We run about 250 desktop inspection arms and camera gimbals on our own test lines, and we pay for every repair. I need a flat powered joint with a hole through the middle for our cables, and with its motor control and position sensing built in. We'd use 1,500 a year. The build cost should stay under €120. It has to fit in 55 mm diameter by 27 mm long and weigh no more than 130 g, because most joints are carried by another joint. The cable bundle is 11 mm thick.

It must hold 0.3 kg on a 50 mm arm all day, so 0.15 N·m continuous, with 0.45 N·m for short bursts. Free speed is 2,700 rpm on 24 V, turning endlessly. Continuous draw is up to 1 A from a 12 to 24 V supply, so 24 W at most, with 6 A for moments. There should be no play you can feel, and an operator must be able to push the arm by hand with the power off. People lean on the arms, so allow 250 N sideways at the output face. It should know its angle within the turn at switch-on, to 16 bits. The room is 5 to 40 °C, dry, with a little iron dust.

The arm plate has four M3 screws on a 22 mm circle and locates in a 16.6 mm recess with a spigot 2.5 mm long. The frame has four M3 on a 43.9 mm circle. All of these screws enter 4 mm. Our looms plug in from the side: JST SH three-way for CAN, PWM and RS485, JST SH four-way for a second encoder and for programming, and a four-way TE HPI at 2 mm pitch for power, two contacts to a pole. The programming port is closed in service. Our technician must be able to change the electronics at the bench with hand tools and no soldering.

**Design reasoning**

**What the joint has to carry**

The payload asks 0.3 × 9.81 × 0.05 = 0.147 N·m, so the continuous rating is used almost fully. The burst is three times that. The hard load on the structure is 250 N across the output face, because it also tilts the rotor. Full torque and full speed don't coincide: 0.15 N·m at 2,700 rpm is 42 W, above the 24 W supply. I take 2,700 rpm as the free speed.

**No gears, and the rotor outside**

A 5:1 planetary stage would cut the motor's burst to 0.09 N·m, but the motor would then turn at 13,500 rpm. A tooth clearance of 0.05 mm at 15 mm radius is also 0.19° of play at the arm. Direct drive has no tooth play and pushes freely by hand, so the motor must make the whole torque.

Torque grows with the square of the air-gap radius. An inner rotor in the full 55 mm would lose a 1 mm casing, 1.5 mm of yoke and 6.5 mm of teeth, which leaves a gap radius near 18.5 mm. With the rotor outside, a 49 mm body reaches 21.65 mm and gives (21.65/18.5)² = 1.37 times the torque for the same stack. The smaller body also leaves room for a guard around it.

**Getting 0.45 N·m from a 7 mm stack**

The stator has 24 teeth and the rotor 28 poles. Each magnet covers 4 × 7 mm of stack; at about 0.9 T that is 25 µWb. Eight coils of 17 turns make a phase. With a winding factor of 0.93 the torque constant is 1.5 × 14 × 136 × 25 µWb × 0.93 = 0.066 N·m per ampere of crest. The burst therefore needs 6.8 A and the continuous torque 2.3 A.

The winding gives 8.05 V per 1,000 rpm between leads, or 21.7 V at 2,700 rpm, just inside 24 V. On 12 V the free speed is about 1,490 rpm.

With 0.85 Ω between leads, copper loss is 3 × 2.3²/2 × 0.425 = 3.4 W continuous and 29 W in a burst. The outside is about 7,500 mm²; at 10 W/m²K, 3.4 W raises it by about 45 °C. Warm copper resists more and warm magnets pull less: in a 40 °C room this becomes 3.4 × 1.39/0.89² = 6.0 W and 80 °C, so the case would reach 120 °C. That burns a hand, trips the drive and overheats the JST sockets, which are rated to 85 °C. A metal frame must therefore draw off about 2 W: at 80 °C the loss is 3.4 × 1.24/0.93² = 4.9 W, and the body sheds 3 W. Even at 80 °C bare metal burns a hand, so a slotted nylon guard, 54 mm across, stands around the body, 1 mm clear of the rotor. By estimate a push of 20 N bends its front edge by 0.7 mm. At that rate 29 N presses it onto the rotor, so it must be made stiffer. It hinders cooling, so the heating test must include it. The hub's front face stays bare where the arm plate doesn't cover it, and can still burn. That stays open until a wider plate or a shield covers it. A thermistor between two coils stops the drive at 110 °C. That is too late for the JST sockets, so the driver board's thermistor must also stop it before they pass 85 °C; this isn't set yet.

The teeth are the tight spot in the iron: 25 µWb through 2.0 × 7 mm is 1.8 T. Saturation may take some of the burst torque.

**Two small bearings against a 250 N lean**

A crossed-roller bearing would take the tilt in one row, but stock ball bearings suit the cost aim better. I use two 17 × 23 × 4 mm bearings, each rated at 660 N static. Their ball rows lie 7.6 and 13.7 mm behind the output face, so 250 N there puts 250 × 13.7/6.1 = 561 N on the front one. If the bearings touched, the rows would be 4 mm apart and the front one would see 725 N, too much. The 2.1 mm spacer prevents that.

The nut clamps both inner rings and the spacer against the hub's shoulder. At 5 N·m and friction of 0.15 it gives about 1,700 N. The aluminium shaft grows more than the steel rings; I estimate that 560 N remains at 100 °C, to be tested. A wave washer pushes the front outer ring forward with 61 × (0.9 − 0.5) = 24 N while the retaining compound cures. After that the rotor has no free play either way.

**A hole through everything**

The shaft bore is 14.6 mm. A fixed collar on the cover passes through the driver board and narrows the way to 12.5 mm, so the cables cannot rub on the board. It stops 0.4 mm short of the turning shaft.

A sensor magnet on the axis would block this hole. Instead a magnetised ring, 24 mm across, sits on the nut, and a 16-bit angle chip stands 0.5 mm outside its rim. The ring runs 0.4 mm clear of both the base floor and the board, so it adds little length.

**Electronics that unplug from the motor**

One ring-shaped board lies between base and cover. The winding ends are soldered to a small terminal board on the coils. Its eight pins stand through a slot in the base floor, and the driver board plugs onto them. Each phase has two 4 A pins for its 6.8 A crest. The power port has two 3 A contacts to a pole, enough for 6 A. No loose wires run inside.

Two pegs locate the board, which also places the angle chip. The six MOSFETs hang under it and press a soft pad from 1.5 to 1.3 mm against the base floor. Slots in the cover let air out above them, if the frame plate is open there.

**Materials and processes at 1,500 a year**

Hub, base and cover are aluminium 6061-T6 and weigh about 36 g together. In steel they would weigh 105 g and break the mass limit. They are turned and milled from bar. Die casting would need three tools, and the bearing seats would still have to be turned, so bar serves the cost aim. The pockets around the board have inside corners of 1.6 mm radius, for ordinary small cutters.

The rotor ring must carry flux, so it is steel, turned from tube. Half a pole's flux through its 1.25 mm wall and 8 mm magnet length gives 1.25 T. Its bore is 0.05 mm smaller than the hub's spigot, and the aluminium tightens in it when warm.

Laminations come to 30,000 a year, which pays for a progressive die. The silicone pad is die cut and the port plug moulded. The guard is moulded in glass-filled nylon; its slots and port openings run out at the rear edge, so the tool needs no slides. Its walls are drawn straight, so about 0.5° of draft must still be added before the tool is cut.

**Assembly and repair order**

The wound stator is bonded on the base's tube, keyed by a flat. The wave washer follows. The rotor, with its magnets, front bearing and spacer, enters from the front in a fixture, since the magnets pull hard. The rear bearing, nut and encoder ring go on from behind. The guard slides over the base from behind too and is bonded to it in a jig, which sets its depth. Then come pad, board, cover, four M2 screws and port plug.

To change the electronics, the technician unplugs the looms and the port plug, draws the cables out of the bore, takes the joint off its frame, undoes the four screws and lifts the board off its plug. The new board needs calibrating. The bearings stay bonded in the base, so a worn bearing means exchanging the motor half.

**Check against the brief**

- Size: met, 54 mm diameter by 24 mm with the guard, within 55 by 27 mm; the body alone is 49 mm.
- Mass: about 122 g by estimate: core 27, ring 17, base 16, hub 15, magnets 10, copper 10, bearings 8, cover 5, guard 5, the rest 9. That leaves only 8 g, so a finished joint must be weighed.
- Cable passage: met, 12.5 mm at the narrowest for an 11 mm bundle.
- Continuous torque: 0.15 N·m by calculation, but in a 40 °C room only on a metal frame that draws off about 2 W; without it the drive cuts out. Heating is to be tested on such a frame, as the hotter winding, the guard and the electronics' heat, which the sum omits, may ask more of it. The buyer must say whether the frames can do this, as most joints sit on another warm one; if not, the body needs more cooling surface.
- Burst torque: 0.45 N·m by calculation; to be tested because of the 1.8 T teeth.
- Speed: 2,700 rpm unloaded on 24 V by calculation, with 2.3 V in hand; to be tested. At 0.15 N·m the 24 W limit holds it near 1,220 rpm.
- Endless turning: met in the joint, as no stop or wire joins the two halves. Cables through the bore would still twist without a slip ring.
- Supply: met on ratings, with 60 V MOSFETs and 6 A of contacts to a pole, which leaves the contacts no margin in a burst. The fuse is a 5 A time-lag one, which passes 6 A for moments; a 7 A fuse would let the contacts be overloaded.
- Side load: the bearings carry it, at 561 of 660 N. I estimate about 60 MPa in the base floor, 1.4 mm thick, where it is whole. The plug slot interrupts it along 16.2 mm and may double that, so this is to be tested.
- Play and pushing by hand: no gear and no bearing play by design; feel to be tested.
- Angle: the chip puts out 16 bits within the turn, but noise may blur the last bits, so 16 true bits aren't shown. The noise must be measured against one step, 0.0055°, and a quieter sensor chosen if it is larger; accuracy depends on calibrating each unit.
- Temperature and dust: to be tested. A lip under the rotor ring hinders iron dust, but gap, windows and vents are open. The driver board needs a coating against shorts, which isn't in the model yet.
- Arm, frame and loom interfaces: met, with M3 threads 4 mm deep on 22 and 43.9 mm circles, a 16.6 mm recess 3 mm deep and all six sockets; a plug closes the programming port. The output holes end 4.75 mm deep, so a long screw cannot reach the bearing.
- Board change with hand tools and no soldering: met, but the new board must then be calibrated.
- Cost: not costed, so €120 isn't shown; parts and assembly must be priced at 1,500 a year before release. Bar-machined housings and stock bearings serve it.

Two more points stay open. There is no brake, so an arm drops when power goes: 0.3 kg falls at most 100 mm, or 0.3 J. The operator must lower it before switching off, but can't before a power cut or a trip. I must ask the buyer whether that drop is allowed; if not, a brake must be added. There is no brake resistor either: if braking lifts the supply to 27 V, the drive lets the rotor coast. A machine that brakes hard needs a supply that takes current back; if the buyer's doesn't, a resistor must be added.

design.py (build123d, millimetres) builds the pieces and their assembly, and ends with product, the parts list, where each made piece names the folder of its shop programs. Its other words: bodies: what moves as one, the first standing still; joins: how the copies of a body hold; joints: a tree, each at 0 in the pose drawn; flexible: thin and springy; cables: drawn only; order: each copy with the way it comes from, and how far; show: about six seconds of the product at work; stands: false if it is held, hung or bolted down; mounted: what a wall, door or bench holds; part_of: the larger machine; in_place: wound, tied or threaded where it sits; yearly: how many are made in a year; spec: the ratings, loads, sizes and flows of such a product; drives: what moves each axis; tools: tool points with their payload; tolerances: datums, sizes and fits that matter, by piece.

FILE: design.py
"""Hollow-bore direct-drive joint actuator, 54 x 24: outer-rotor motor, encoder and driver in one."""

import math

from build123d import *

# Every piece has its axis along z. A size that ends in _Z is a depth behind the output face.
# Angles about the axis count anticlockwise as seen from the rear, with the vents at 270.

# Envelope
OUTER_R = 24.5
LENGTH = 24.0
ROTOR_END_Z = 12.8
BASE_FRONT_Z = 13.3
SEAM_Z = 19.0
BASE_END_Z = SEAM_Z - 0.15  # the seam stays open, so that the cover clamps a board that is 0.1 thin
COVER_END_Z = 23.8  # the posts stand proud, so that the frame bears on them alone
CHAMFER = 0.5
LEAD_IN = 0.3
EDGE = 0.1
CORNER_R = 1.6  # inside corners of the milled pockets
GLUE = 0.05  # bond line
FIXED_ROLL, ROTOR_ROLL = 152, -9

# Guard: a cage round the hot and turning sides, bonded to the base by its feet
GUARD_R, GUARD_BORE_R = 27.0, 25.5
GUARD_FRONT_Z, GUARD_HOOP_Z, GUARD_END_Z = 1.0, 4.0, 23.5  # clear of the arm plate and of the frame
GUARD_FOOT_R, GUARD_FOOT_Z, GUARD_FOOT_END_Z = OUTER_R + GLUE, 14.0, 18.2  # the glue stays off the rotor's gap and the seam
GUARD_SLOTS, GUARD_SLOT_W = 16, 4.0  # too narrow for a finger; six of them widen into the ports' openings
GUARD_PORT_PLAY = 1.0

# Mounting faces: four M3, 4 deep, on each
MOUNT_D, MOUNT_PITCH, MOUNT_DEPTH = 3.0, 0.5, 4.0
MOUNT_DRILL_D, MOUNT_DRILL_DEPTH = 2.5, 5.0
OUTPUT_DRILL_DEPTH = MOUNT_DEPTH + 1.5 * MOUNT_PITCH  # blind, with a flat floor that keeps screws and chips off the bearing
MOUNTS = 4
QUARTERS = [360 / MOUNTS * k for k in range(MOUNTS)]
OUTPUT_CIRCLE_R = 22 / 2
POST_CIRCLE_R = 43.9 / 2
POST_R = 2.5
DRILL_ANGLE, FLAT_DRILL_ANGLE = 140, 180

# Bearings: 6703 ZZ, 17 x 23 x 4, back to back. The nut clamps both inner rings and their spacer against the hub's shoulder.
# The rear outer ring lies on the base's rib. The wave washer presses the front one away from the rib with 24 N
# while the retaining compound in both seats cures at 60 C; from then on the rotor is held rigidly both ways, warm or cold.
JOURNAL_R, BEARING_R, BEARING_W = 8.5, 11.5, 4.0
SEAT_R = BEARING_R + 0.01  # slip fit, bonded
SHAFT_R = JOURNAL_R - 0.005  # slip fit, clamped; it closes to line to line at 70 C
SHAFT_LIMITS = [-0.01, 0.004]  # on the diameter
INNER_RING_R, OUTER_RING_R, BEARING_EDGE = 9.4, 10.7, 0.15
FRONT_BEARING_Z, REAR_BEARING_Z = 5.6, 11.7
SPACER_Z = FRONT_BEARING_Z + BEARING_W
SPACER_L = REAR_BEARING_Z - SPACER_Z
SPACER_BORE_R, SPACER_EDGE = JOURNAL_R + 0.025, 0.2
WASHER_R, WASHER_BORE_R = 11.4, 10.4
WASHER_GAP, WASHER_FREE, WASHER_T, WAVES = 0.5, 0.9, 0.3, 4  # 61 N a millimetre
BEARING_STATIC_N = 660
FRONT_BALLS_Z, REAR_BALLS_Z = FRONT_BEARING_Z + BEARING_W / 2, REAR_BEARING_Z + BEARING_W / 2
FACE_LOAD_N = int(BEARING_STATIC_N * (REAR_BALLS_Z - FRONT_BALLS_Z) / REAR_BALLS_Z)  # across the output face; it loads the front bearing to its rating

# Rotor hub and hollow shaft
HUB_R = 23.95
PILOT_R, PILOT_DEPTH = 8.3, 3.0
BORE_R, BORE_CHAMFER = 7.3, 0.2
FLANGE_Z, PLATE_Z = 1.5, 2.0
BOSS_R, BOSS_Z = 14.0, 3.9  # it clears a stator stack of the thickest strip, with its bond lines
CAP_R, CAP_Z = 12.95, FRONT_BEARING_Z - 0.3  # the floor of the output holes; it turns inside the stator's bore
COMB_Z = 4.8
SHOULDER_R = 9.3
SHAFT_END_Z = 17.6
NUT_PITCH, THREAD_END_Z = 0.5, 15.0  # M17 x 0.5; it runs out just inside the rear bearing

# Rotor ring, which is the magnets' yoke
RING_FRONT_Z = 0.25
RING_BORE_R = 23.25
RING_STEP_R, RING_STEP_Z = 24.0, 12.3  # the counterbore at each end
SPIGOT_R, SPIGOT_END_Z = RING_BORE_R + 0.025, 4.0  # pressed, 0.05 on the diameter, and bonded at the flange

# Motor: 28 poles, north and south in turn, over 24 teeth; 17 turns of 0.40 wire a tooth, wound AabBCcaABbcC twice, in star.
# At 25 microwebers a pole that gives 8.05 V at 1000 rpm, 0.85 ohm between leads, and 0.45 N m at a crest of 6.8 A.
POLES, TEETH = 28, 24
STATOR_R, AIR_GAP = 21.5, 0.3
MAGNET_R = STATOR_R + AIR_GAP
MAGNET_W, MAGNET_L, MAGNET_Z = 4.0, 8.0, 4.3
MAGNET_SEAT_W = MAGNET_W + 2 * GLUE
SHEET, SHEETS = 0.35, 20
STACK, STACK_Z = SHEETS * SHEET, 4.8
YOKE_R, TOOTH_W, SHOE_X, SLOT_MOUTH = 15.0, 2.0, 20.5, 1.4
PUNCH_R = 0.3
EPOXY = 0.15
COIL_X, COIL_L, COIL_T = 15.9, 4.4, 0.85
COIL_FRONT_Z, COIL_END_Z = STACK_Z - EPOXY - COIL_T, STACK_Z + STACK + EPOXY + COIL_T
WIRE_D = 0.4
LEAD_TEETH, PHASE_TEETH = (16, 18, 20), (0, 1, 6, 7, 12, 13, 18, 19)  # where each phase starts, and its eight teeth from there
LINK_R, STAR_R = (16.3, 16.9, 18.6), 20.0

# Terminal board on the coils' ends, and the strip of pins by which it plugs into the driver board
TERMINAL_T, TERMINAL_BORE_R, TERMINAL_R, TERMINAL_SPAN = 0.8, 14.4, 20.7, 76
LEAD_R, LEAD_HOLE_D = 15.6, 1.0  # for a wire's end that is doubled and tinned
STRIP_NETS = ["PHA", "PHA", "WINDING", "PHB", "PHB", "GND", "PHC", "PHC"]  # two ways to a phase, and two for the winding's thermistor
STRIP_WAYS, STRIP_PITCH, STRIP_Y = len(STRIP_NETS), 2.0, -17.9
STRIP_PINS = [((k - (STRIP_WAYS - 1) / 2) * STRIP_PITCH, STRIP_Y) for k in range(STRIP_WAYS)]
STRIP_L, STRIP_W = STRIP_WAYS * STRIP_PITCH, 2.0
PIN_D, PIN_L, PIN_FOOT_D, PIN_FOOT_H, PIN_BODY_H = 0.5, 3.0, 1.2, 0.4, 1.2  # a low body, which stays off the socket where the coils stand high
STRIP_CORNER = 0.4
SOCKET_BODY_H, SOCKET_TAIL_D, SOCKET_TAIL_L, SOCKET_HOLE_D = 2.2, 0.8, 1.6, 1.0

# Base
TUBE_R, TUBE_FLAT_X = 13.5, 13.15  # the flat keys the stator
STACK_SEAT_R = 14.2
RIB_R, RIB_Z = 10.4, SPACER_Z + WASHER_GAP  # between the bearings' outer rings
LIP_R, LIP_Z = 23.8, 12.6  # reaches under the rotor ring against dust
WELL_R, WELL_Z = 21.0, 14.3  # room for the coils' ends and the terminal board
FLOOR_Z = REAR_BEARING_Z + BEARING_W
LEDGE_R, RECESS_R = 22.8, 23.7
STRIP_PLAY, STRIP_SLOT_R = 0.1, 0.8  # the slot in the floor that lines the pins up with their socket
PEG_ANGLES, PEG_CIRCLE_R = (22.5, 157.5), 20.8  # two pegs locate the driver board, by a hole and a slot
PEG_D, PEG_EDGE, PEG_BOSS_R = 1.45, 0.2, 1.4
PEG_HOLE_D, PEG_SLOT_L = 1.5, 1.9

# Cover and its screws, M2 x 6 with a low head after DIN 7984
SCREW_D, SCREW_PITCH, SCREW_L = 2.0, 0.4, 6.0
SCREW_DRILL_D, SCREW_TAP_DEPTH, SCREW_DRILL_DEPTH = 1.6, 3.0, 3.7
SCREW_CLEAR_D = 2.2
SCREW_CIRCLE_R, SCREW_ANGLE, SCREW_SEAT_Z = 22.5, 45, 21.7
SCREW_ANGLES = [SCREW_ANGLE + angle for angle in QUARTERS]
SCREW_RECESS_R, RECESS_BLEND_R = 2.0, 0.6
CLAMP_R = 2.9  # the bosses of base and cover, between which each screw clamps the board
CEILING_Z = 23.0
NOTCH_R = POST_R + 0.1
PASSAGE_R = 12.5 / 2
COLLAR_R, COLLAR_Z = 7.1, SHAFT_END_Z + 0.4  # keeps the user's cables off the board
VENT_W, VENT_PITCH, VENT_X = 1.2, 2.2, -7.7
VENTS = [(-13.0, -14.7), (-9.3, -15.5), (-6.9, -15.5), (-7.4, -15.5), (-7.4, -17.4), (-6.9, -16.4), (-5.5, -15.1), (-6.8, -14.6)]  # y of each slot's ends
LAMP_VENT_X, LAMP_VENT_Y, LAMP_VENT_R = 9.3, -10.0, 1.85
WINDOW_CORNER_R = 0.8
SIGNAL_WINDOW_X, SIGNAL_WINDOW_W = 22.5, {3: 6.0, 4: 7.2}
POWER_WINDOW_X, POWER_WINDOW_W = 16.3, 10.4  # its round corners clear the socket's square ones

SIGNAL_PORTS = {"second encoder": (22.5, 4), "service": (67.5, 4), "PWM": (112.5, 3), "CAN": (157.5, 3), "RS485": (337.5, 3)}
POWER_ANGLE, POWER_WAYS = 202.5, 4
SERVICE_ANGLE, SERVICE_WAYS = SIGNAL_PORTS["service"]
WINDOWS = [(angle, SIGNAL_WINDOW_X, SIGNAL_WINDOW_W[ways]) for angle, ways in SIGNAL_PORTS.values()] + [(POWER_ANGLE, POWER_WINDOW_X, POWER_WINDOW_W)]
SH_FRONT_X, SH_PITCH, SH_DEPTH, SH_HEIGHT = 22.8, 1.0, 4.25, 2.95  # JST SH, side entry
SH_MOUTH_DEPTH, SH_MOUTH_HEIGHT, SH_WALL = 3.0, 2.0, 0.55
HPI_FRONT_X, HPI_PITCH, HPI_WIDTH, HPI_DEPTH, HPI_HEIGHT = 22.9, 2.0, 10.0, 6.0, 4.8  # TE HPI 2.0, side entry
HPI_PIN_SETBACK, HPI_HOLE_D = 6.25, 0.8
PLUG_TONGUE, PLUG_TONGUE_H, PLUG_GRIP = 1.1, 1.3, 0.2
PLUG_LIP_L, PLUG_LIP_W = 3.0, 5.0

# Board
BOARD_T = 1.0
BOARD_Z = SEAM_Z - BOARD_T
BOARD_PLAY, BOARD_HOLE_R = 0.15, 7.4
BRIDGE_X, BRIDGE_Y, FET_OFFSET = (-8.2, 0.0, 8.2), -14.6, 2.05  # three half bridges under the board
FET_SIZE, FET_T = 3.3, 1.0
SENSOR_ANGLE, SENSOR_X, SENSOR_SIZE, SENSOR_T = 45, 14.0, 3.0, 0.9  # beside the encoder ring's rim, 0.5 clear
PAD_L, PAD_W, PAD_T, PAD_R, PAD_Y = 24.0, 3.0, 1.5, 0.5, -14.8  # squeezed to 1.3

# Ring nut, tightened to 5 N m so that it still clamps when the aluminium shaft is warm.
# The encoder ring on it runs 0.4 clear of the floor and the board, which has no parts over it.
NUT_Z = REAR_BEARING_Z + BEARING_W
NUT_L = SHAFT_END_Z - NUT_Z
TARGET_R, TARGET_BORE_R = 12.0, 9.5  # beside the steel bearing it gives the sensor 82 mT radially and 16 mT tangentially
NUT_R, NUT_FLANGE_R, NUT_FLANGE_T = TARGET_BORE_R - GLUE, 10.3, 0.4
NUT_SLOTS, NUT_SLOT_W, NUT_SLOT_DEPTH = 4, 2.0, 1.0  # for a face spanner; they bear 10 N m

UPRIGHT = (Align.CENTER, Align.CENTER, Align.MIN)
OUTWARD = (Align.MIN, Align.CENTER)
BLOCK = (Align.MAX, Align.CENTER, Align.MIN)


def level(z):
    return Plane.XY.offset(z)


def around(angle, x, z):
    return Rot(0, 0, angle) * Pos(x, 0, z)


def radial(angle, r):
    return r * math.cos(math.radians(angle)), r * math.sin(math.radians(angle))


def section(points):
    """The half section of a round piece, from (radius, z) corners."""
    with BuildSketch(Plane.XZ) as half:
        with BuildLine():
            Polyline(*points, close=True)
        make_face()
    return half.sketch


def blind_hole(d, depth, drill_d, drill_depth, angle=DRILL_ANGLE):
    """A tapped blind hole that goes down from z = 0."""
    point = drill_d / 2 * math.tan(math.radians(90 - angle / 2))
    with BuildPart() as hole:
        revolve(section([(0, 0), (d / 2, 0), (d / 2, -depth), (drill_d / 2, -depth), (drill_d / 2, -drill_depth), (0, -drill_depth - point)]), Axis.Z)
    return hole.part


def rim_slots(circle_r, r, angles=QUARTERS):
    """Round-ended slots that run out through the rim."""
    with BuildSketch() as slots:
        with Locations(*[around(angle, circle_r, 0) for angle in angles]):
            Circle(r)
            Rectangle(2 * r, 2 * r, align=OUTWARD)
    return slots.sketch


def on_circle(sketch, r):
    return [v for v in sketch.vertices() if math.isclose(math.hypot(v.X, v.Y), r, abs_tol=1e-4)]


def lobed(r, boss_r=None, post_r=None, peg_boss_r=None):
    """A disc that gives way to the screw bosses, the posts and the pegs' bosses, with milled corners."""
    with BuildSketch() as disc:
        with Locations(Rot(0, 0, SCREW_ANGLE if boss_r else 0)):
            Circle(r)
        if boss_r:
            with PolarLocations(SCREW_CIRCLE_R, MOUNTS, SCREW_ANGLE):
                Circle(boss_r, mode=Mode.SUBTRACT)
        if post_r:
            with PolarLocations(POST_CIRCLE_R, MOUNTS):
                Circle(post_r, mode=Mode.SUBTRACT)
        if peg_boss_r:
            add(rim_slots(PEG_CIRCLE_R, peg_boss_r, PEG_ANGLES), mode=Mode.SUBTRACT)
        fillet(on_circle(disc, r), CORNER_R)
    return disc.sketch


def strip_slot():
    with BuildSketch() as slot:
        with Locations((0, STRIP_Y)):
            RectangleRounded(STRIP_L + 2 * STRIP_PLAY, STRIP_W + 2 * STRIP_PLAY, STRIP_SLOT_R)
    return slot.sketch


def window(x, width, corner=WINDOW_CORNER_R):
    """A port's opening along +x, from its bottom out through the rim."""
    with BuildSketch() as opening:
        with Locations((x, 0)):
            RectangleRounded(OUTER_R + 2 - x, width, corner, align=OUTWARD)
    return opening.sketch


def vent_slots():
    with BuildSketch() as slots:
        for k, (top, bottom) in enumerate(VENTS):
            with Locations((VENT_X + k * VENT_PITCH, (top + bottom) / 2)):
                SlotOverall(top - bottom, VENT_W, rotation=90)
    return slots.sketch


def lamp_vent():
    """The D-shaped vent over the status lamp."""
    with BuildSketch() as vent:
        with BuildLine():
            ends = (LAMP_VENT_X, LAMP_VENT_Y - LAMP_VENT_R), (LAMP_VENT_X, LAMP_VENT_Y + LAMP_VENT_R)
            ThreePointArc(ends[0], (LAMP_VENT_X + LAMP_VENT_R, LAMP_VENT_Y), ends[1])
            Line(ends[1], ends[0])
        make_face()
        fillet(vent.vertices().group_by(Axis.X)[0], VENT_W / 2)
    return vent.sketch


def stator_slot():
    """One slot between two teeth, along +x, out past the teeth's tips."""
    half = math.radians(180 / TEETH)

    def beside_tooth(along, across):
        return along * math.cos(half) + across * math.sin(half), along * math.sin(half) - across * math.cos(half)

    root = beside_tooth(YOKE_R, TOOTH_W / 2)
    neck = beside_tooth(SHOE_X, TOOTH_W / 2)
    shoe = (neck[0] + (neck[1] - SLOT_MOUTH / 2) * math.tan(half), SLOT_MOUTH / 2)
    side = [root, neck, shoe, (STATOR_R + 2 * PUNCH_R, SLOT_MOUTH / 2)]
    return [(x, -y) for x, y in side] + side[::-1]


def stator_outline():
    with BuildSketch() as slot:
        Polygon(*stator_slot(), align=None)
        fillet(slot.vertices(), PUNCH_R)
    with BuildSketch() as outline:
        with Locations(Rot(0, 0, 180 / TEETH)):
            Circle(STATOR_R)
        with PolarLocations(0, TEETH, 180 / TEETH):
            add(slot.sketch, mode=Mode.SUBTRACT)
    return outline.sketch


def tube_outline(play=0.0):
    """The base's tube with its flat."""
    with BuildSketch() as outline:
        Circle(TUBE_R + play)
        with Locations((TUBE_FLAT_X + play, 0)):
            Rectangle(TUBE_R, 2 * TUBE_R, align=OUTWARD, mode=Mode.SUBTRACT)
    return outline.sketch


def make_rotor_hub():
    output_hole = blind_hole(MOUNT_D, MOUNT_DEPTH, MOUNT_DRILL_D, OUTPUT_DRILL_DEPTH, FLAT_DRILL_ANGLE)
    with BuildPart() as hub:
        revolve(section([
            (PILOT_R + CHAMFER, 0), (HUB_R - EDGE, 0), (HUB_R, EDGE), (HUB_R, FLANGE_Z), (SPIGOT_R, FLANGE_Z),
            (SPIGOT_R, SPIGOT_END_Z), (SPIGOT_R - LEAD_IN, COMB_Z), (MAGNET_R, COMB_Z),
            (MAGNET_R, PLATE_Z), (BOSS_R, PLATE_Z), (BOSS_R, BOSS_Z), (CAP_R, BOSS_Z), (CAP_R, CAP_Z), (SHOULDER_R, CAP_Z),
            (SHOULDER_R, FRONT_BEARING_Z), (SHAFT_R, FRONT_BEARING_Z), (SHAFT_R, SHAFT_END_Z - LEAD_IN),
            (SHAFT_R - LEAD_IN, SHAFT_END_Z), (BORE_R + BORE_CHAMFER, SHAFT_END_Z), (BORE_R, SHAFT_END_Z - BORE_CHAMFER),
            (BORE_R, PILOT_DEPTH + BORE_CHAMFER), (BORE_R + BORE_CHAMFER, PILOT_DEPTH), (PILOT_R, PILOT_DEPTH), (PILOT_R, CHAMFER),
        ]), Axis.Z)
        with BuildSketch(level(MAGNET_Z)):  # a comb that spaces the magnets and takes their torque
            with PolarLocations(MAGNET_R, POLES):
                Rectangle(MAGNET_W, MAGNET_SEAT_W)
        extrude(amount=COMB_Z - MAGNET_Z, mode=Mode.SUBTRACT)
        with PolarLocations(OUTPUT_CIRCLE_R, MOUNTS):
            add(output_hole, rotation=(180, 0, 0), mode=Mode.SUBTRACT)
    return hub.part


def make_rotor_ring():
    with BuildPart() as ring:
        revolve(section([
            (RING_STEP_R, RING_FRONT_Z), (OUTER_R - LEAD_IN, RING_FRONT_Z), (OUTER_R, RING_FRONT_Z + LEAD_IN),
            (OUTER_R, ROTOR_END_Z - EDGE), (OUTER_R - EDGE, ROTOR_END_Z), (RING_STEP_R, ROTOR_END_Z), (RING_STEP_R, RING_STEP_Z),
            (RING_BORE_R, RING_STEP_Z), (RING_BORE_R, FLANGE_Z + LEAD_IN), (RING_BORE_R + LEAD_IN, FLANGE_Z), (RING_STEP_R, FLANGE_Z),
        ]), Axis.Z)
    return ring.part


def make_magnet():
    with BuildPart() as magnet:
        with BuildSketch():
            with Locations(Rot(0, 0, 180)):
                Circle(RING_BORE_R - GLUE)
                Circle(MAGNET_R, mode=Mode.SUBTRACT)
            Rectangle(OUTER_R, MAGNET_W, align=OUTWARD, mode=Mode.INTERSECT)
        extrude(amount=MAGNET_L)
    return magnet.part


def make_lamination():
    with BuildPart() as lamination:
        with BuildSketch():
            add(stator_outline())
            add(tube_outline(GLUE), mode=Mode.SUBTRACT)
        extrude(amount=SHEET)
    return lamination.part


def make_core_insulation():
    """The epoxy skin on the end faces, the slots, the shoes and the slots' mouths; the teeth's tips and the seat stay bare."""
    with BuildPart() as skin:
        with BuildSketch(level(-EPOXY)):
            add(stator_outline())
            offset(amount=EPOXY)
            with Locations(Rot(0, 0, 180 / TEETH)):
                Circle(STATOR_R, mode=Mode.INTERSECT)
            Circle(STACK_SEAT_R + PUNCH_R, mode=Mode.SUBTRACT)
        extrude(amount=STACK + 2 * EPOXY)
        extrude(stator_outline(), STACK, dir=(0, 0, 1), mode=Mode.SUBTRACT)
    return skin.part


def make_coil():
    """Two layers of wire round a tooth that lies along +x."""
    width, height = TOOTH_W + 2 * EPOXY, STACK + 2 * EPOXY
    with BuildPart() as coil:
        with BuildSketch(Plane.YZ):
            RectangleRounded(width + 2 * COIL_T, height + 2 * COIL_T, COIL_T + EPOXY)
        extrude(amount=COIL_L)
        fillet(coil.edges().filter_by(Axis.X, reverse=True), COIL_T / 2)
        with BuildSketch(Plane.YZ):
            Rectangle(width, height)
        extrude(amount=COIL_L, mode=Mode.SUBTRACT)
    return coil.part


def terminal_outline():
    """A piece of a ring, over the five teeth where the phases start."""
    middle = 360 / TEETH * LEAD_TEETH[1]
    with BuildSketch() as outline:
        Circle(TERMINAL_R)
        Circle(TERMINAL_BORE_R, mode=Mode.SUBTRACT)
        Polygon((0, 0), *[radial(middle + side * TERMINAL_SPAN / 2, 2 * TERMINAL_R) for side in (-1, 1)], align=None, mode=Mode.INTERSECT)
        fillet(outline.vertices(), CHAMFER)
    return outline.sketch


def make_terminal_board():
    with BuildPart() as board:
        with BuildSketch():
            add(terminal_outline())
            with Locations(*[radial(360 / TEETH * tooth, LEAD_R) for tooth in LEAD_TEETH]):
                Circle(LEAD_HOLE_D / 2, mode=Mode.SUBTRACT)
        extrude(amount=TERMINAL_T)
    return board.part


def make_pin_strip():
    """Turned pins in a strip, which stand on their feet at z = 0."""
    with BuildPart() as strip:
        with BuildSketch(level(PIN_FOOT_H)) as body:
            Rectangle(STRIP_L, STRIP_W)
            chamfer(body.vertices(), STRIP_CORNER)
        extrude(amount=PIN_BODY_H)
        chamfer(strip.edges().group_by(Axis.Z)[-1], LEAD_IN)
        with GridLocations(STRIP_PITCH, 1, STRIP_WAYS, 1):
            Cylinder(PIN_FOOT_D / 2, PIN_FOOT_H, align=UPRIGHT)
            Cylinder(PIN_D / 2, PIN_FOOT_H + PIN_BODY_H + PIN_L, align=UPRIGHT)
        chamfer(strip.edges().group_by(Axis.Z)[-1], PIN_D / 3)
    return strip.part


def make_socket_strip():
    """Turned sockets in a strip, which hangs under z = 0; their tails rise through the board."""
    with BuildPart() as strip:
        with Locations((0, 0, -SOCKET_BODY_H)):
            Box(STRIP_L, STRIP_W, SOCKET_BODY_H, align=UPRIGHT)
        with GridLocations(STRIP_PITCH, 1, STRIP_WAYS, 1):
            Cylinder(SOCKET_TAIL_D / 2, SOCKET_TAIL_L, align=UPRIGHT)
            with Locations((0, 0, -SOCKET_BODY_H)):
                Cylinder(PIN_D / 2, PIN_L + LEAD_IN, align=UPRIGHT, mode=Mode.SUBTRACT)
                Cone(PIN_D / 2 + LEAD_IN, PIN_D / 2, LEAD_IN, align=UPRIGHT, mode=Mode.SUBTRACT)
    return strip.part


def make_base():
    stack_end = STACK_Z + STACK
    post_hole = blind_hole(MOUNT_D, MOUNT_DEPTH, MOUNT_DRILL_D, MOUNT_DRILL_DEPTH)
    screw_hole = blind_hole(SCREW_D, SCREW_TAP_DEPTH, SCREW_DRILL_D, SCREW_DRILL_DEPTH)
    with BuildPart() as base:
        revolve(section([
            (SEAT_R + LEAD_IN, FRONT_BEARING_Z), (TUBE_R - LEAD_IN, FRONT_BEARING_Z), (TUBE_R, FRONT_BEARING_Z + LEAD_IN), (TUBE_R, stack_end),
            (STACK_SEAT_R, stack_end), (STACK_SEAT_R, WELL_Z), (WELL_R, WELL_Z), (WELL_R, LIP_Z), (LIP_R, LIP_Z), (LIP_R, BASE_FRONT_Z),
            (OUTER_R - EDGE, BASE_FRONT_Z), (OUTER_R, BASE_FRONT_Z + EDGE), (OUTER_R, LENGTH - CHAMFER), (OUTER_R - CHAMFER, LENGTH),
            (STACK_SEAT_R, LENGTH), (STACK_SEAT_R, FLOOR_Z), (SEAT_R + LEAD_IN, FLOOR_Z), (SEAT_R, FLOOR_Z - LEAD_IN),
            (SEAT_R, REAR_BEARING_Z), (RIB_R, REAR_BEARING_Z), (RIB_R, RIB_Z), (SEAT_R, RIB_Z), (SEAT_R, FRONT_BEARING_Z + LEAD_IN),
        ]), Axis.Z)
        with BuildSketch(level(STACK_Z)):  # flat on the tube
            with Locations((TUBE_FLAT_X, 0)):
                Rectangle(TUBE_R, 2 * TUBE_R, align=OUTWARD)
        extrude(amount=STACK, mode=Mode.SUBTRACT)
        with BuildSketch(level(BASE_END_Z)):  # only the posts rise above the seam
            Circle(OUTER_R + 1)
            add(rim_slots(POST_CIRCLE_R, POST_R), mode=Mode.SUBTRACT)
        extrude(amount=LENGTH - BASE_END_Z, mode=Mode.SUBTRACT)
        for outline, z in ((lobed(RECESS_R, post_r=POST_R), BOARD_Z), (lobed(LEDGE_R, CLAMP_R, POST_R, PEG_BOSS_R), FLOOR_Z)):
            with BuildSketch(level(z)):  # the board's ledge, and the room under it
                add(outline)
            extrude(amount=BASE_END_Z - z, mode=Mode.SUBTRACT)
        with Locations(*[around(angle, PEG_CIRCLE_R, BOARD_Z) for angle in PEG_ANGLES]):
            Cylinder(PEG_D / 2, BASE_END_Z - BOARD_Z, align=UPRIGHT)
        chamfer(base.edges(Select.LAST).group_by(Axis.Z)[-1], PEG_EDGE)
        with Locations((0, 0, LENGTH)), PolarLocations(POST_CIRCLE_R, MOUNTS):
            add(post_hole, mode=Mode.SUBTRACT)
        with Locations((0, 0, BOARD_Z)), PolarLocations(SCREW_CIRCLE_R, MOUNTS, SCREW_ANGLE):
            add(screw_hole, mode=Mode.SUBTRACT)
        with BuildSketch(level(WELL_Z)):
            add(strip_slot())
        extrude(amount=FLOOR_Z - WELL_Z, mode=Mode.SUBTRACT)
    return base.part


def make_cover():
    with BuildPart() as cover:
        revolve(section([
            (PASSAGE_R + LEAD_IN, COLLAR_Z), (COLLAR_R, COLLAR_Z), (COLLAR_R, SEAM_Z), (OUTER_R - EDGE, SEAM_Z), (OUTER_R, SEAM_Z + EDGE),
            (OUTER_R, SCREW_SEAT_Z), (PASSAGE_R, SCREW_SEAT_Z), (PASSAGE_R, COLLAR_Z + LEAD_IN),
        ]), Axis.Z)
        with BuildSketch(level(SCREW_SEAT_Z)) as top:  # four recesses for the screw heads, blended into the rim
            with Locations(Rot(0, 0, SCREW_ANGLE)):
                Circle(OUTER_R)
            add(rim_slots(SCREW_CIRCLE_R, SCREW_RECESS_R, SCREW_ANGLES), mode=Mode.SUBTRACT)
            fillet(on_circle(top, OUTER_R), RECESS_BLEND_R)
            Circle(PASSAGE_R, mode=Mode.SUBTRACT)
        extrude(amount=COVER_END_Z - SCREW_SEAT_Z)
        chamfer(cover.edges().group_by(Axis.Z)[-1], CHAMFER)
        with BuildSketch(level(SEAM_Z)):  # room over the board
            add(lobed(RECESS_R, CLAMP_R))
            Circle(COLLAR_R, mode=Mode.SUBTRACT)
        extrude(amount=CEILING_Z - SEAM_Z, mode=Mode.SUBTRACT)
        with BuildSketch(level(SEAM_Z)):  # notches for the posts, port windows and screw holes
            add(rim_slots(POST_CIRCLE_R, NOTCH_R))
            for angle, x, width in WINDOWS:
                add(window(x, width), rotation=angle)
            with PolarLocations(SCREW_CIRCLE_R, MOUNTS, SCREW_ANGLE):
                Circle(SCREW_CLEAR_D / 2)
        extrude(amount=COVER_END_Z - SEAM_Z, mode=Mode.SUBTRACT)
        with BuildSketch(level(CEILING_Z)):
            add(vent_slots())
            add(lamp_vent())
        extrude(amount=COVER_END_Z - CEILING_Z, mode=Mode.SUBTRACT)
    return cover.part


def make_guard():
    """A hoop in front with staves that run back from it; every slot is open at the rear, so that the tool needs no slides."""
    with BuildPart() as guard:
        revolve(section([
            (GUARD_BORE_R, GUARD_FRONT_Z), (GUARD_R - CHAMFER, GUARD_FRONT_Z), (GUARD_R, GUARD_FRONT_Z + CHAMFER), (GUARD_R, GUARD_END_Z),
            (GUARD_BORE_R, GUARD_END_Z), (GUARD_BORE_R, GUARD_FOOT_END_Z), (GUARD_FOOT_R, GUARD_FOOT_END_Z),
            (GUARD_FOOT_R, GUARD_FOOT_Z), (GUARD_BORE_R, GUARD_FOOT_Z),
        ]), Axis.Z)
        with BuildSketch(level(GUARD_HOOP_Z)):
            with PolarLocations(GUARD_R, GUARD_SLOTS):
                Rectangle(2 * GUARD_SLOT_W, GUARD_SLOT_W)
        extrude(amount=GUARD_END_Z - GUARD_HOOP_Z, mode=Mode.SUBTRACT)
        with BuildSketch(level(GUARD_FOOT_END_Z)):  # openings for the looms' plugs
            for angle, _, width in WINDOWS:
                with PolarLocations(GUARD_R, 1, angle):
                    Rectangle(2 * GUARD_SLOT_W, width + 2 * GUARD_PORT_PLAY)
        extrude(amount=GUARD_END_Z - GUARD_FOOT_END_Z, mode=Mode.SUBTRACT)
    return guard.part


def make_ring_nut():
    with BuildPart() as nut:
        revolve(section([
            (JOURNAL_R, 0), (NUT_FLANGE_R - EDGE, 0), (NUT_FLANGE_R, EDGE), (NUT_FLANGE_R, NUT_FLANGE_T), (NUT_R, NUT_FLANGE_T),
            (NUT_R, NUT_L - LEAD_IN), (NUT_R - LEAD_IN, NUT_L), (JOURNAL_R, NUT_L),
        ]), Axis.Z)
        with Locations((0, 0, NUT_L - NUT_SLOT_DEPTH)), PolarLocations(NUT_R, NUT_SLOTS):
            Box(2 * NUT_SLOT_W, NUT_SLOT_W, NUT_SLOT_DEPTH, align=UPRIGHT, mode=Mode.SUBTRACT)
    return nut.part


def make_bearing_spacer():
    with BuildPart() as spacer:
        with BuildSketch():
            Circle(INNER_RING_R)
            Circle(SPACER_BORE_R, mode=Mode.SUBTRACT)
        extrude(amount=SPACER_L)
        chamfer(spacer.edges().filter_by(GeomType.CIRCLE).group_by(SortBy.RADIUS)[0], SPACER_EDGE)
    return spacer.part


def make_encoder_ring():
    with BuildPart() as ring:
        with BuildSketch():
            Circle(TARGET_R)
            Circle(TARGET_BORE_R, mode=Mode.SUBTRACT)
        extrude(amount=NUT_L - NUT_FLANGE_T)
    return ring.part


def make_wave_washer():
    """Drawn at its free height: it is pressed down to the gap."""
    rise, steps = (WASHER_FREE - WASHER_T) / 2, [math.radians(a) for a in range(0, 360, 15)]
    rims = [Edge.make_spline([Vector(r * math.cos(a), r * math.sin(a), rise * math.cos(WAVES * a) - WASHER_T / 2) for a in steps], periodic=True)
            for r in (WASHER_BORE_R, WASHER_R)]
    with BuildPart() as washer:
        add(Solid.extrude(Face.make_surface_from_curves(*rims), (0, 0, WASHER_T)))
    return washer.part


def make_bearing_inner():
    with BuildPart() as ring:
        revolve(section([(JOURNAL_R, BEARING_EDGE), (JOURNAL_R + BEARING_EDGE, 0), (INNER_RING_R, 0), (INNER_RING_R, BEARING_W),
                         (JOURNAL_R + BEARING_EDGE, BEARING_W), (JOURNAL_R, BEARING_W - BEARING_EDGE)]), Axis.Z)
    return ring.part


def make_bearing_outer():
    """The outer ring with its two shields, which lie below the faces."""
    shield_r = INNER_RING_R + 0.03
    half = [(shield_r, LEAD_IN), (OUTER_RING_R, LEAD_IN), (OUTER_RING_R, 0), (BEARING_R - BEARING_EDGE, 0), (BEARING_R, BEARING_EDGE)]
    with BuildPart() as ring:
        revolve(section(half + [(r, BEARING_W - z) for r, z in half[::-1]]), Axis.Z)
    return ring.part


def board_outline():
    with BuildSketch() as outline:
        add(lobed(RECESS_R - BOARD_PLAY, post_r=POST_R + BOARD_PLAY))
        add(rim_slots(SCREW_CIRCLE_R, SCREW_D / 2 + BOARD_PLAY, SCREW_ANGLES), mode=Mode.SUBTRACT)
    return outline.sketch


def peg_holes():
    """The hole lies near the angle sensor; the slot points toward the hole."""
    with BuildSketch() as holes:
        with Locations(radial(PEG_ANGLES[0], PEG_CIRCLE_R)):
            Circle(PEG_HOLE_D / 2)
        with Locations(radial(PEG_ANGLES[1], PEG_CIRCLE_R)):
            SlotOverall(PEG_SLOT_L, PEG_HOLE_D)
    return holes.sketch


def make_board():
    with BuildPart() as board:
        with BuildSketch():
            add(board_outline())
            Circle(BOARD_HOLE_R, mode=Mode.SUBTRACT)
            add(peg_holes(), mode=Mode.SUBTRACT)
            with Locations(*STRIP_PINS):
                Circle(SOCKET_HOLE_D / 2, mode=Mode.SUBTRACT)
            with PolarLocations(HPI_FRONT_X - HPI_PIN_SETBACK, 1, POWER_ANGLE), GridLocations(1, HPI_PITCH, 1, POWER_WAYS):
                Circle(HPI_HOLE_D / 2, mode=Mode.SUBTRACT)
        extrude(amount=BOARD_T)
    return board.part


def sh_mouth_width(ways):
    return (ways + 2) * SH_PITCH - 2 * SH_WALL


def make_signal_socket(ways):
    """JST SH side-entry header; its mouth is at x = 0 and faces +x."""
    with BuildPart() as socket:
        Box(SH_DEPTH, (ways + 2) * SH_PITCH, SH_HEIGHT, align=BLOCK)
        with Locations((0, 0, SH_WALL)):
            Box(SH_MOUTH_DEPTH, sh_mouth_width(ways), SH_MOUTH_HEIGHT, align=BLOCK, mode=Mode.SUBTRACT)
        with GridLocations(1, SH_PITCH, 1, ways):
            with Locations((-1.2, 0, 0.9)):  # contacts
                Box(SH_MOUTH_DEPTH, 0.2, 0.6, align=BLOCK)
            with Locations((-SH_DEPTH, 0, 0)):  # solder tails
                Box(0.7, 0.2, 0.3, align=BLOCK)
    return socket.part


def make_power_socket():
    """TE HPI side-entry header, two contacts to a pole; its mouth is at x = 0 and faces +x."""
    wall, pin, pin_z, ear = 0.55, 0.5, 2.8, 0.7
    with BuildPart() as socket:
        Box(HPI_DEPTH, HPI_WIDTH, HPI_HEIGHT, align=BLOCK)
        with Locations((0, 0, wall)):
            Box(HPI_DEPTH - 1.2, HPI_WIDTH - 2 * wall, HPI_HEIGHT - 2 * wall, align=BLOCK, mode=Mode.SUBTRACT)
        with Locations((-HPI_DEPTH, 0, 0)), GridLocations(1, HPI_WIDTH - ear, 1, 2):
            Box(1.6, ear, pin_z, align=BLOCK)
        with GridLocations(1, HPI_PITCH, 1, POWER_WAYS):
            with Locations((-1.4, 0, pin_z)):  # contacts
                Box(HPI_PIN_SETBACK + pin / 2 - 1.4, pin, pin, align=BLOCK)
            with Locations((-HPI_PIN_SETBACK, 0, -2 * BOARD_T)):  # legs through the board
                Box(pin, pin, pin_z + 2 * BOARD_T, align=UPRIGHT)
    return socket.part


def make_chip(size, height):
    with BuildPart() as chip:
        Box(size, size, height, align=UPRIGHT)
    return chip.part


def make_thermal_pad():
    with BuildPart() as pad:
        with BuildSketch():
            RectangleRounded(PAD_L, PAD_W, PAD_R)
        extrude(amount=PAD_T)
    return pad.part


def make_port_plug():
    """Shuts the service port flush with the rim; it lies along +x, with the seam at z = 0."""
    top, ceiling = COVER_END_Z - SEAM_Z, CEILING_Z - SEAM_Z
    with BuildPart() as plug:
        revolve(section([(SIGNAL_WINDOW_X, 0), (OUTER_R, 0), (OUTER_R, top - CHAMFER), (OUTER_R - CHAMFER, top), (SIGNAL_WINDOW_X, top)]), Axis.Z)
        with BuildSketch():
            add(window(SH_FRONT_X, SIGNAL_WINDOW_W[SERVICE_WAYS] - EDGE))
        extrude(amount=top, mode=Mode.INTERSECT)
        with Locations((SH_FRONT_X, 0, SH_WALL + PLUG_TONGUE_H / 2)):  # a tongue that is tight across the socket's mouth
            Box(2 * PLUG_TONGUE, sh_mouth_width(SERVICE_WAYS) + PLUG_GRIP, PLUG_TONGUE_H)
        with BuildSketch(Plane.XZ) as lip:  # a lip that is squeezed between the socket and the cover's ceiling
            with Locations((SH_FRONT_X, (SH_HEIGHT + ceiling) / 2)):
                Rectangle(PLUG_LIP_L, ceiling - SH_HEIGHT + PLUG_GRIP, align=(Align.MAX, Align.CENTER))
            chamfer(lip.vertices().group_by(Axis.X)[0], LEAD_IN)
        extrude(amount=PLUG_LIP_W / 2, both=True)
    return plug.part


def make_screw():
    """DIN 7984 M2 x 6, low head."""
    head_d, head_h, key = 3.8, 1.3, 1.5
    with BuildPart() as screw:
        Cylinder(head_d / 2, head_h, align=UPRIGHT)
        chamfer(screw.edges().sort_by(Axis.Z)[-1], 0.15)
        with Locations((0, 0, -SCREW_L)):
            Cylinder(SCREW_D / 2, SCREW_L, align=UPRIGHT)
        chamfer(screw.edges().sort_by(Axis.Z)[0], 0.24)
        with BuildSketch(level(head_h)):
            RegularPolygon(key / 2, 6, major_radius=False)
        extrude(amount=-1.0, mode=Mode.SUBTRACT)
    return screw.part


LYING = Pos(0, 0, GUARD_R) * Rot(-90, 0, 0)
FIXED = LYING * Rot(0, 0, FIXED_ROLL)
TURNING = LYING * Rot(0, 0, ROTOR_ROLL)


def sockets(ways):
    return [around(angle, SH_FRONT_X, SEAM_Z) for angle, n in SIGNAL_PORTS.values() if n == ways]

if __name__ == "__main__":
    magnet, lamination, coil, screw = make_magnet(), make_lamination(), make_coil(), make_screw()
    inner, outer, fet = make_bearing_inner(), make_bearing_outer(), make_chip(FET_SIZE, FET_T)
    three_way, four_way = make_signal_socket(3), make_signal_socket(4)
    assembly = Compound(children=[
        FIXED * make_base(),  # Base-1
        FIXED * make_cover(),  # Rear cover-1
        *[FIXED * around(angle, SCREW_CIRCLE_R, SCREW_SEAT_Z) * screw for angle in SCREW_ANGLES],  # Cover screw
        *[FIXED * Pos(0, 0, STACK_Z + STACK - (k + 1) * SHEET) * lamination for k in range(SHEETS)],  # Stator lamination
        FIXED * Pos(0, 0, STACK_Z) * make_core_insulation(),  # Core insulation-1
        *[FIXED * around(360 / TEETH * k, COIL_X, STACK_Z + STACK / 2) * coil for k in range(TEETH)],  # Stator coil
        FIXED * Pos(0, 0, COIL_END_Z) * make_terminal_board(),  # Terminal board-1
        FIXED * Pos(0, STRIP_Y, COIL_END_Z + TERMINAL_T) * make_pin_strip(),  # Motor plug-1
        *[FIXED * Pos(0, 0, z) * outer for z in (FRONT_BEARING_Z, REAR_BEARING_Z)],  # Bearing outer ring
        *[TURNING * Pos(0, 0, z) * inner for z in (FRONT_BEARING_Z, REAR_BEARING_Z)],  # Bearing inner ring
        TURNING * make_rotor_hub(),  # Rotor hub-1
        TURNING * make_rotor_ring(),  # Rotor ring-1
        *[TURNING * around(360 / POLES * k, 0, MAGNET_Z) * magnet for k in range(POLES)],  # Rotor magnet
        FIXED * Pos(0, 0, RIB_Z - WASHER_GAP / 2) * make_wave_washer(),  # Wave washer-1
        TURNING * Pos(0, 0, SPACER_Z) * make_bearing_spacer(),  # Bearing spacer-1
        TURNING * Pos(0, 0, NUT_Z) * make_ring_nut(),  # Ring nut-1
        TURNING * Pos(0, 0, NUT_Z + NUT_FLANGE_T) * make_encoder_ring(),  # Encoder ring-1
        FIXED * Pos(0, 0, BOARD_Z) * make_board(),  # Driver board-1
        *[FIXED * Pos(x + side * FET_OFFSET, BRIDGE_Y, BOARD_Z - FET_T) * fet for x in BRIDGE_X for side in (-1, 1)],  # MOSFET
        FIXED * around(SENSOR_ANGLE, SENSOR_X, BOARD_Z - SENSOR_T) * make_chip(SENSOR_SIZE, SENSOR_T),  # Angle sensor-1
        *[FIXED * place * three_way for place in sockets(3)],  # Three way socket
        *[FIXED * place * four_way for place in sockets(4)],  # Four way socket
        FIXED * around(POWER_ANGLE, HPI_FRONT_X, SEAM_Z) * make_power_socket(),  # Power socket-1
        FIXED * Pos(0, STRIP_Y, BOARD_Z) * make_socket_strip(),  # Motor socket-1
        FIXED * Pos(0, PAD_Y, FLOOR_Z) * make_thermal_pad(),  # Thermal pad-1
        FIXED * around(SERVICE_ANGLE, 0, SEAM_Z) * make_port_plug(),  # Port plug-1
        FIXED * make_guard(),  # Guard-1
    ])


def copies(name, count):
    return [f"{name}-{k + 1}" for k in range(count)]


def spot(x, y, z):
    """A point of the fixed half, in the product's frame."""
    return list((FIXED * Pos(x, y, z)).position)


def way(x, y, z):
    return list(Vector(spot(x, y, z)) - Vector(spot(0, 0, 0)))


def link(first, last, r):
    """The wire that runs on in front of the coils, varnished to them, from one tooth to another."""
    steps = 2 * (last - first)
    angles = [360 / TEETH * (first + k / 2) for k in range(steps + 1)]
    return {"d": WIRE_D, "finish": "copper", "through": [
        ["stator", spot(*radial(a, r), COIL_FRONT_Z - WIRE_D * (0.75 if 0 < k < steps else 0.25)), way(*radial(a + 90, 1), 0)] for k, a in enumerate(angles)]}


def lead(tooth):
    """A phase's start, from the root of its first coil into its hole in the terminal board."""
    angle = 360 / TEETH * tooth
    return {"d": WIRE_D, "finish": "copper", "through": [
        ["stator", spot(*radial(angle, COIL_X), COIL_END_Z - COIL_T + WIRE_D / 2), way(*radial(angle, -1), 1)],
        ["stator", spot(*radial(angle, LEAD_R), COIL_END_Z + TERMINAL_T / 2), REAR],
        ["stator", spot(*radial(angle, LEAD_R), COIL_END_Z + TERMINAL_T), REAR]]}


FRONT, REAR = [0, -1, 0], [0, 1, 0]
LAMINATIONS, COILS, MAGNETS = copies("Stator lamination", SHEETS), copies("Stator coil", TEETH), copies("Rotor magnet", POLES)
FETS, SCREWS = copies("MOSFET", 6), copies("Cover screw", MOUNTS)
SOCKETS = [*copies("Three way socket", 3), *copies("Four way socket", 2), "Power socket-1"]
ON_TUBE = LAMINATIONS[:int((STACK_Z + STACK - FRONT_BEARING_Z) / SHEET)]
ALUMINIUM, ANODISED = "aluminium 6061-T6", "#2e3137 anodised"

product = {
    "name": "Hollow-bore direct-drive joint actuator 54 x 24",
    "yearly": 1500,
    "pieces": {
        "Base": {"folder": "base", "material": ALUMINIUM, "finish": ANODISED},
        "Rear cover": {"folder": "rear_cover", "material": ALUMINIUM, "finish": ANODISED},
        "Rotor hub": {"folder": "rotor_hub", "material": ALUMINIUM, "finish": ANODISED,
                      "threads": [{"male": True, "d": 2 * JOURNAL_R, "pitch": NUT_PITCH, "from": [0, 0, THREAD_END_Z], "to": [0, 0, SHAFT_END_Z]}]},
        "Rotor ring": {"folder": "rotor_ring", "material": "structural steel S355", "finish": "#303238 paint"},
        "Ring nut": {"folder": "ring_nut", "material": "brass C360", "finish": "brass",
                     "threads": [{"male": False, "d": 2 * JOURNAL_R, "pitch": NUT_PITCH, "from": [0, 0, 0], "to": [0, 0, NUT_L]}]},
        "Bearing spacer": {"folder": "bearing_spacer", "material": ALUMINIUM, "finish": "aluminium"},
        "Stator lamination": {"folder": "stator_lamination", "material": "electrical steel M270-35A", "finish": "steel"},
        "Driver board": {"folder": "driver_board", "material": "FR4", "finish": "green plastic"},
        "Terminal board": {"folder": "terminal_board", "material": "FR4", "finish": "green plastic"},
        "Thermal pad": {"folder": "thermal_pad", "material": "silicone", "finish": "#7fa6c9 plastic"},
        "Port plug": {"folder": "port_plug", "material": "silicone", "finish": "#30343c plastic"},
        "Guard": {"folder": "guard", "material": "nylon PA66-GF30", "finish": "black plastic"},
        "Core insulation": {"bought": "epoxy insulating resin, class F, 0.15 coat", "material": "resin", "finish": "#3f8f4a plastic", "grams": 0.8},
        "Stator coil": {"bought": "enamelled copper wire 0.40, class F, 17 turns", "material": "copper", "finish": "copper", "grams": 0.42},
        "Rotor magnet": {"bought": "NdFeB N42SH arc magnet 8 x 4 x 1.4, nickel plated", "finish": "nickel", "grams": 0.34},
        "Encoder ring": {"bought": "NdFeB N48H ring magnet 24 x 19 x 1.5, diametric, nickel plated", "finish": "nickel", "grams": 1.9},
        # Balls, cage and shields count with the outer ring
        "Bearing inner ring": {"bought": "ball bearing 6703 ZZ P5, 17 x 23 x 4", "material": "bearing steel 100Cr6", "finish": "steel", "grams": 1.4},
        "Bearing outer ring": {"bought": "ball bearing 6703 ZZ P5, 17 x 23 x 4", "material": "bearing steel 100Cr6", "finish": "steel", "grams": 2.6},
        "Wave washer": {"bought": "wave spring washer 20.8 x 22.8 x 0.3, four waves, free height 0.9",
                        "material": "spring steel", "finish": "blackened steel", "grams": 0.15, "flexible": True},
        "MOSFET": {"bought": "MOSFET CSD18543Q3A 60 V 8 milliohm, VSON 3.3 x 3.3", "finish": "black plastic", "grams": 0.03},
        "Angle sensor": {"bought": "magnetic angle sensor MA600, 16 bit, 3.3 V, QFN 3 x 3", "finish": "black plastic", "grams": 0.03},
        "Three way socket": {"bought": "connector JST SH SM03B-SRSS-TB, 50 V 1 A", "finish": "#ece6d6 plastic", "grams": 0.08},
        "Four way socket": {"bought": "connector JST SH SM04B-SRSS-TB, 50 V 1 A", "finish": "#ece6d6 plastic", "grams": 0.1},
        "Power socket": {"bought": "connector TE HPI 440055-4, 2.0 pitch, 3 A a contact, two to a pole", "finish": "#ece6d6 plastic", "grams": 0.3},
        "Motor plug": {"bought": "connector, strip of 8 turned pins 0.5, 2.0 pitch, surface mount, 4 A a contact, two to a phase",
                       "finish": "black plastic", "grams": 0.2},
        "Motor socket": {"bought": "connector, strip of 8 turned sockets for pins 0.5, 2.0 pitch, low profile, 4 A a contact, two to a phase",
                         "finish": "black plastic", "grams": 0.25},
        "Cover screw": {"bought": "low head socket screw DIN 7984 M2x6", "finish": "blackened steel", "grams": 0.23,
                        "threads": [{"male": True, "d": SCREW_D, "pitch": SCREW_PITCH, "from": [0, 0, 0], "to": [0, 0, -SCREW_L]}]},
    },
    "bodies": {
        "stator": ["Base-1"],
        "rotor": ["Rotor hub-1", "Rotor ring-1", *MAGNETS, *copies("Bearing inner ring", 2), "Bearing spacer-1", "Ring nut-1", "Encoder ring-1"],
    },
    "joins": [
        ["Rotor ring-1", "Rotor hub-1", "press"],
        ["Rotor ring-1", "Rotor hub-1", "glue"],
        ["Ring nut-1", "Rotor hub-1", "glue"],  # low-strength thread lock; the spanner undoes the nut at about 7 N m
        *[[screw, "Base-1", "glue"] for screw in SCREWS],  # medium thread lock, which a key undoes
        *[[magnet, "Rotor ring-1", "glue"] for magnet in MAGNETS],
        ["Encoder ring-1", "Ring nut-1", "glue"],
        *[[ring, "Base-1", "glue"] for ring in copies("Bearing outer ring", 2)],  # retaining compound, for 150 C
        *[[a, b, "glue"] for a, b in zip(LAMINATIONS, LAMINATIONS[1:])],
        *[[sheet, "Base-1", "glue"] for sheet in ON_TUBE],
        *[["Core insulation-1", sheet, "glue"] for sheet in (LAMINATIONS[0], LAMINATIONS[-1])],  # fused to every sheet
        *[[coil, "Core insulation-1", "tie"] for coil in COILS],  # wound on and varnished
        *[["Terminal board-1", coil, "glue"] for coil in COILS[LEAD_TEETH[0]:LEAD_TEETH[-1] + 1]],  # in a jig, with an epoxy that beds its thermistor too
        ["Motor plug-1", "Terminal board-1", "solder"],
        *[[part, "Driver board-1", "solder"] for part in (*FETS, *SOCKETS, "Motor socket-1", "Angle sensor-1")],
        ["Thermal pad-1", "Base-1", "glue"],  # it clings by its own tack until the board squeezes it
        ["Port plug-1", "Four way socket-2", "press"],
        ["Guard-1", "Base-1", "glue"],  # epoxy under its sixteen feet, in a jig
    ],
    "tolerances": {"Rotor hub": {"features": [{"at": [SHAFT_R, 0, FRONT_BALLS_Z], "size": SHAFT_LIMITS, "ra": 0.8}]}},
    "joints": [{"name": "output", "type": "hinge", "on": "stator", "moves": "rotor", "at": [0, 0, GUARD_R], "axis": REAR}],
    "drives": [{"joint": "output", "by": ["Stator coil-1", "Rotor magnet-1"], "rated": 0.15, "peak": 0.45, "speed": 16200, "brake": False}],
    "tools": [{"on": "Rotor hub-1", "at": [0, 0, GUARD_R], "payload_kg": 0.3}],
    # VBUS: 12 to 24 V from the power socket, 1 A continuous and 6 A momentary, through a 5 A time-lag fuse to the three half bridges and the gate driver.
    # Its bulk is 90 uF of 50 V ceramics, since no electrolytic fits under the cover, behind a 600 W surge diode that clamps at 42 V.
    # If braking lifts it to 27 V, the bridges open and the rotor coasts.
    # +3V3: 0.6 A from the step-down converter on VBUS, to the controller, the angle sensor, both transceivers and the two four-way ports.
    # Motor: six 60 V MOSFETs, through motor socket and motor plug (8 A a phase) and the terminal board to the winding's three ends;
    # crests of 2.3 A rated and 6.8 A peak, read at three four-wire shunts. The gate driver trips by itself at 16 A cold and 10 A hot.
    # Winding thermistor: on the terminal board between two coils, through the same plug to the controller's ADC; the drive cuts out at 110 C.
    # Angle sensor and MOSFET thermistor: on the driver board, to SPI and ADC. There is no brake, fan or stop button: the machine cuts VBUS.
    "cables": [
        *[lead(tooth) for tooth in LEAD_TEETH],
        *[link(start + a, start + b, r) for start, r in zip(LEAD_TEETH, LINK_R) for a, b in zip(PHASE_TEETH, PHASE_TEETH[1:])],
        *[link(a + PHASE_TEETH[-1], b + PHASE_TEETH[-1], STAR_R) for a, b in zip(LEAD_TEETH, LEAD_TEETH[1:])],  # star point
    ],
    "order": [
        {"put": ["Base-1"]},
        {"group": "wound stator", "steps": [
            {"put": LAMINATIONS[:1]},
            *[{"put": [sheet], "from": FRONT, "travel": 5} for sheet in LAMINATIONS[1:]],
            {"put": ["Core insulation-1"], "in_place": "poured"},  # powder coated and cured
            *[{"put": [coil], "in_place": "wound"} for coil in COILS],
            {"group": "terminal", "steps": [{"put": ["Terminal board-1"]}, {"put": ["Motor plug-1"], "from": REAR, "travel": 5}]},
            {"put": ["@terminal"], "from": REAR, "travel": 5},
        ]},
        {"put": ["@wound stator"], "from": FRONT, "travel": 15},
        {"put": ["Wave washer-1"], "from": FRONT, "travel": 10},
        {"group": "rotor", "steps": [
            {"put": ["Rotor hub-1"]},
            {"put": ["Rotor ring-1"], "from": REAR, "travel": 20},
            {"put": MAGNETS, "from": REAR, "travel": 15},
            {"put": ["Bearing outer ring-1", "Bearing inner ring-1"], "from": REAR, "travel": 15},
            {"put": ["Bearing spacer-1"], "from": REAR, "travel": 15},
        ]},
        {"put": ["@rotor"], "from": FRONT, "travel": 20},
        {"put": ["Bearing outer ring-2", "Bearing inner ring-2"], "from": REAR, "travel": 15},
        {"put": ["Ring nut-1"], "from": REAR, "travel": 15},
        {"put": ["Encoder ring-1"], "from": REAR, "travel": 15},
        {"put": ["Guard-1"], "from": REAR, "travel": 25},
        {"put": ["Thermal pad-1"], "from": REAR, "travel": 15},
        {"group": "driver", "steps": [
            {"put": ["Driver board-1"]},
            {"put": [*FETS, "Angle sensor-1", "Motor socket-1"], "from": FRONT, "travel": 5},
            {"put": SOCKETS, "from": REAR, "travel": 5},
        ]},
        {"put": ["@driver"], "from": REAR, "travel": 15},
        {"put": ["Rear cover-1"], "from": REAR, "travel": 15},
        {"put": SCREWS, "from": REAR, "travel": 12},
        {"put": ["Port plug-1"], "from": way(*radial(SERVICE_ANGLE, 1), 0), "travel": 8},
    ],
    "show": [
        {"move": {"output": 90}, "seconds": 1},
        {"move": {"output": -135}, "seconds": 1.5},
        {"move": {"output": 0}, "seconds": 1},
        {"move": {"output": 720}, "seconds": 2.5, "steady": True},
    ],
    "stands": False,
    "mounted": ["Base-1"],
    "part_of": "desktop robot arm or camera gimbal",
    "spec": {"size": [2 * GUARD_R, LENGTH, 2 * GUARD_R], "grams": 120, "volts": 24, "watts": 24,
             "mates": [["Rotor hub-1", "PCD 22"], ["Base-1", "PCD 43.9"]],
             "loads": [
                 {"joint": "output", "newton_metres": 0.45},
                 {"on": "Rotor hub-1", "newtons": BEARING_STATIC_N, "way": [0, 0, -1], "at": [0, FRONT_BALLS_Z, GUARD_R]},
                 {"on": "Rotor hub-1", "newtons": FACE_LOAD_N, "way": [0, 0, -1], "at": [0, 0, GUARD_R]},
             ]},
}
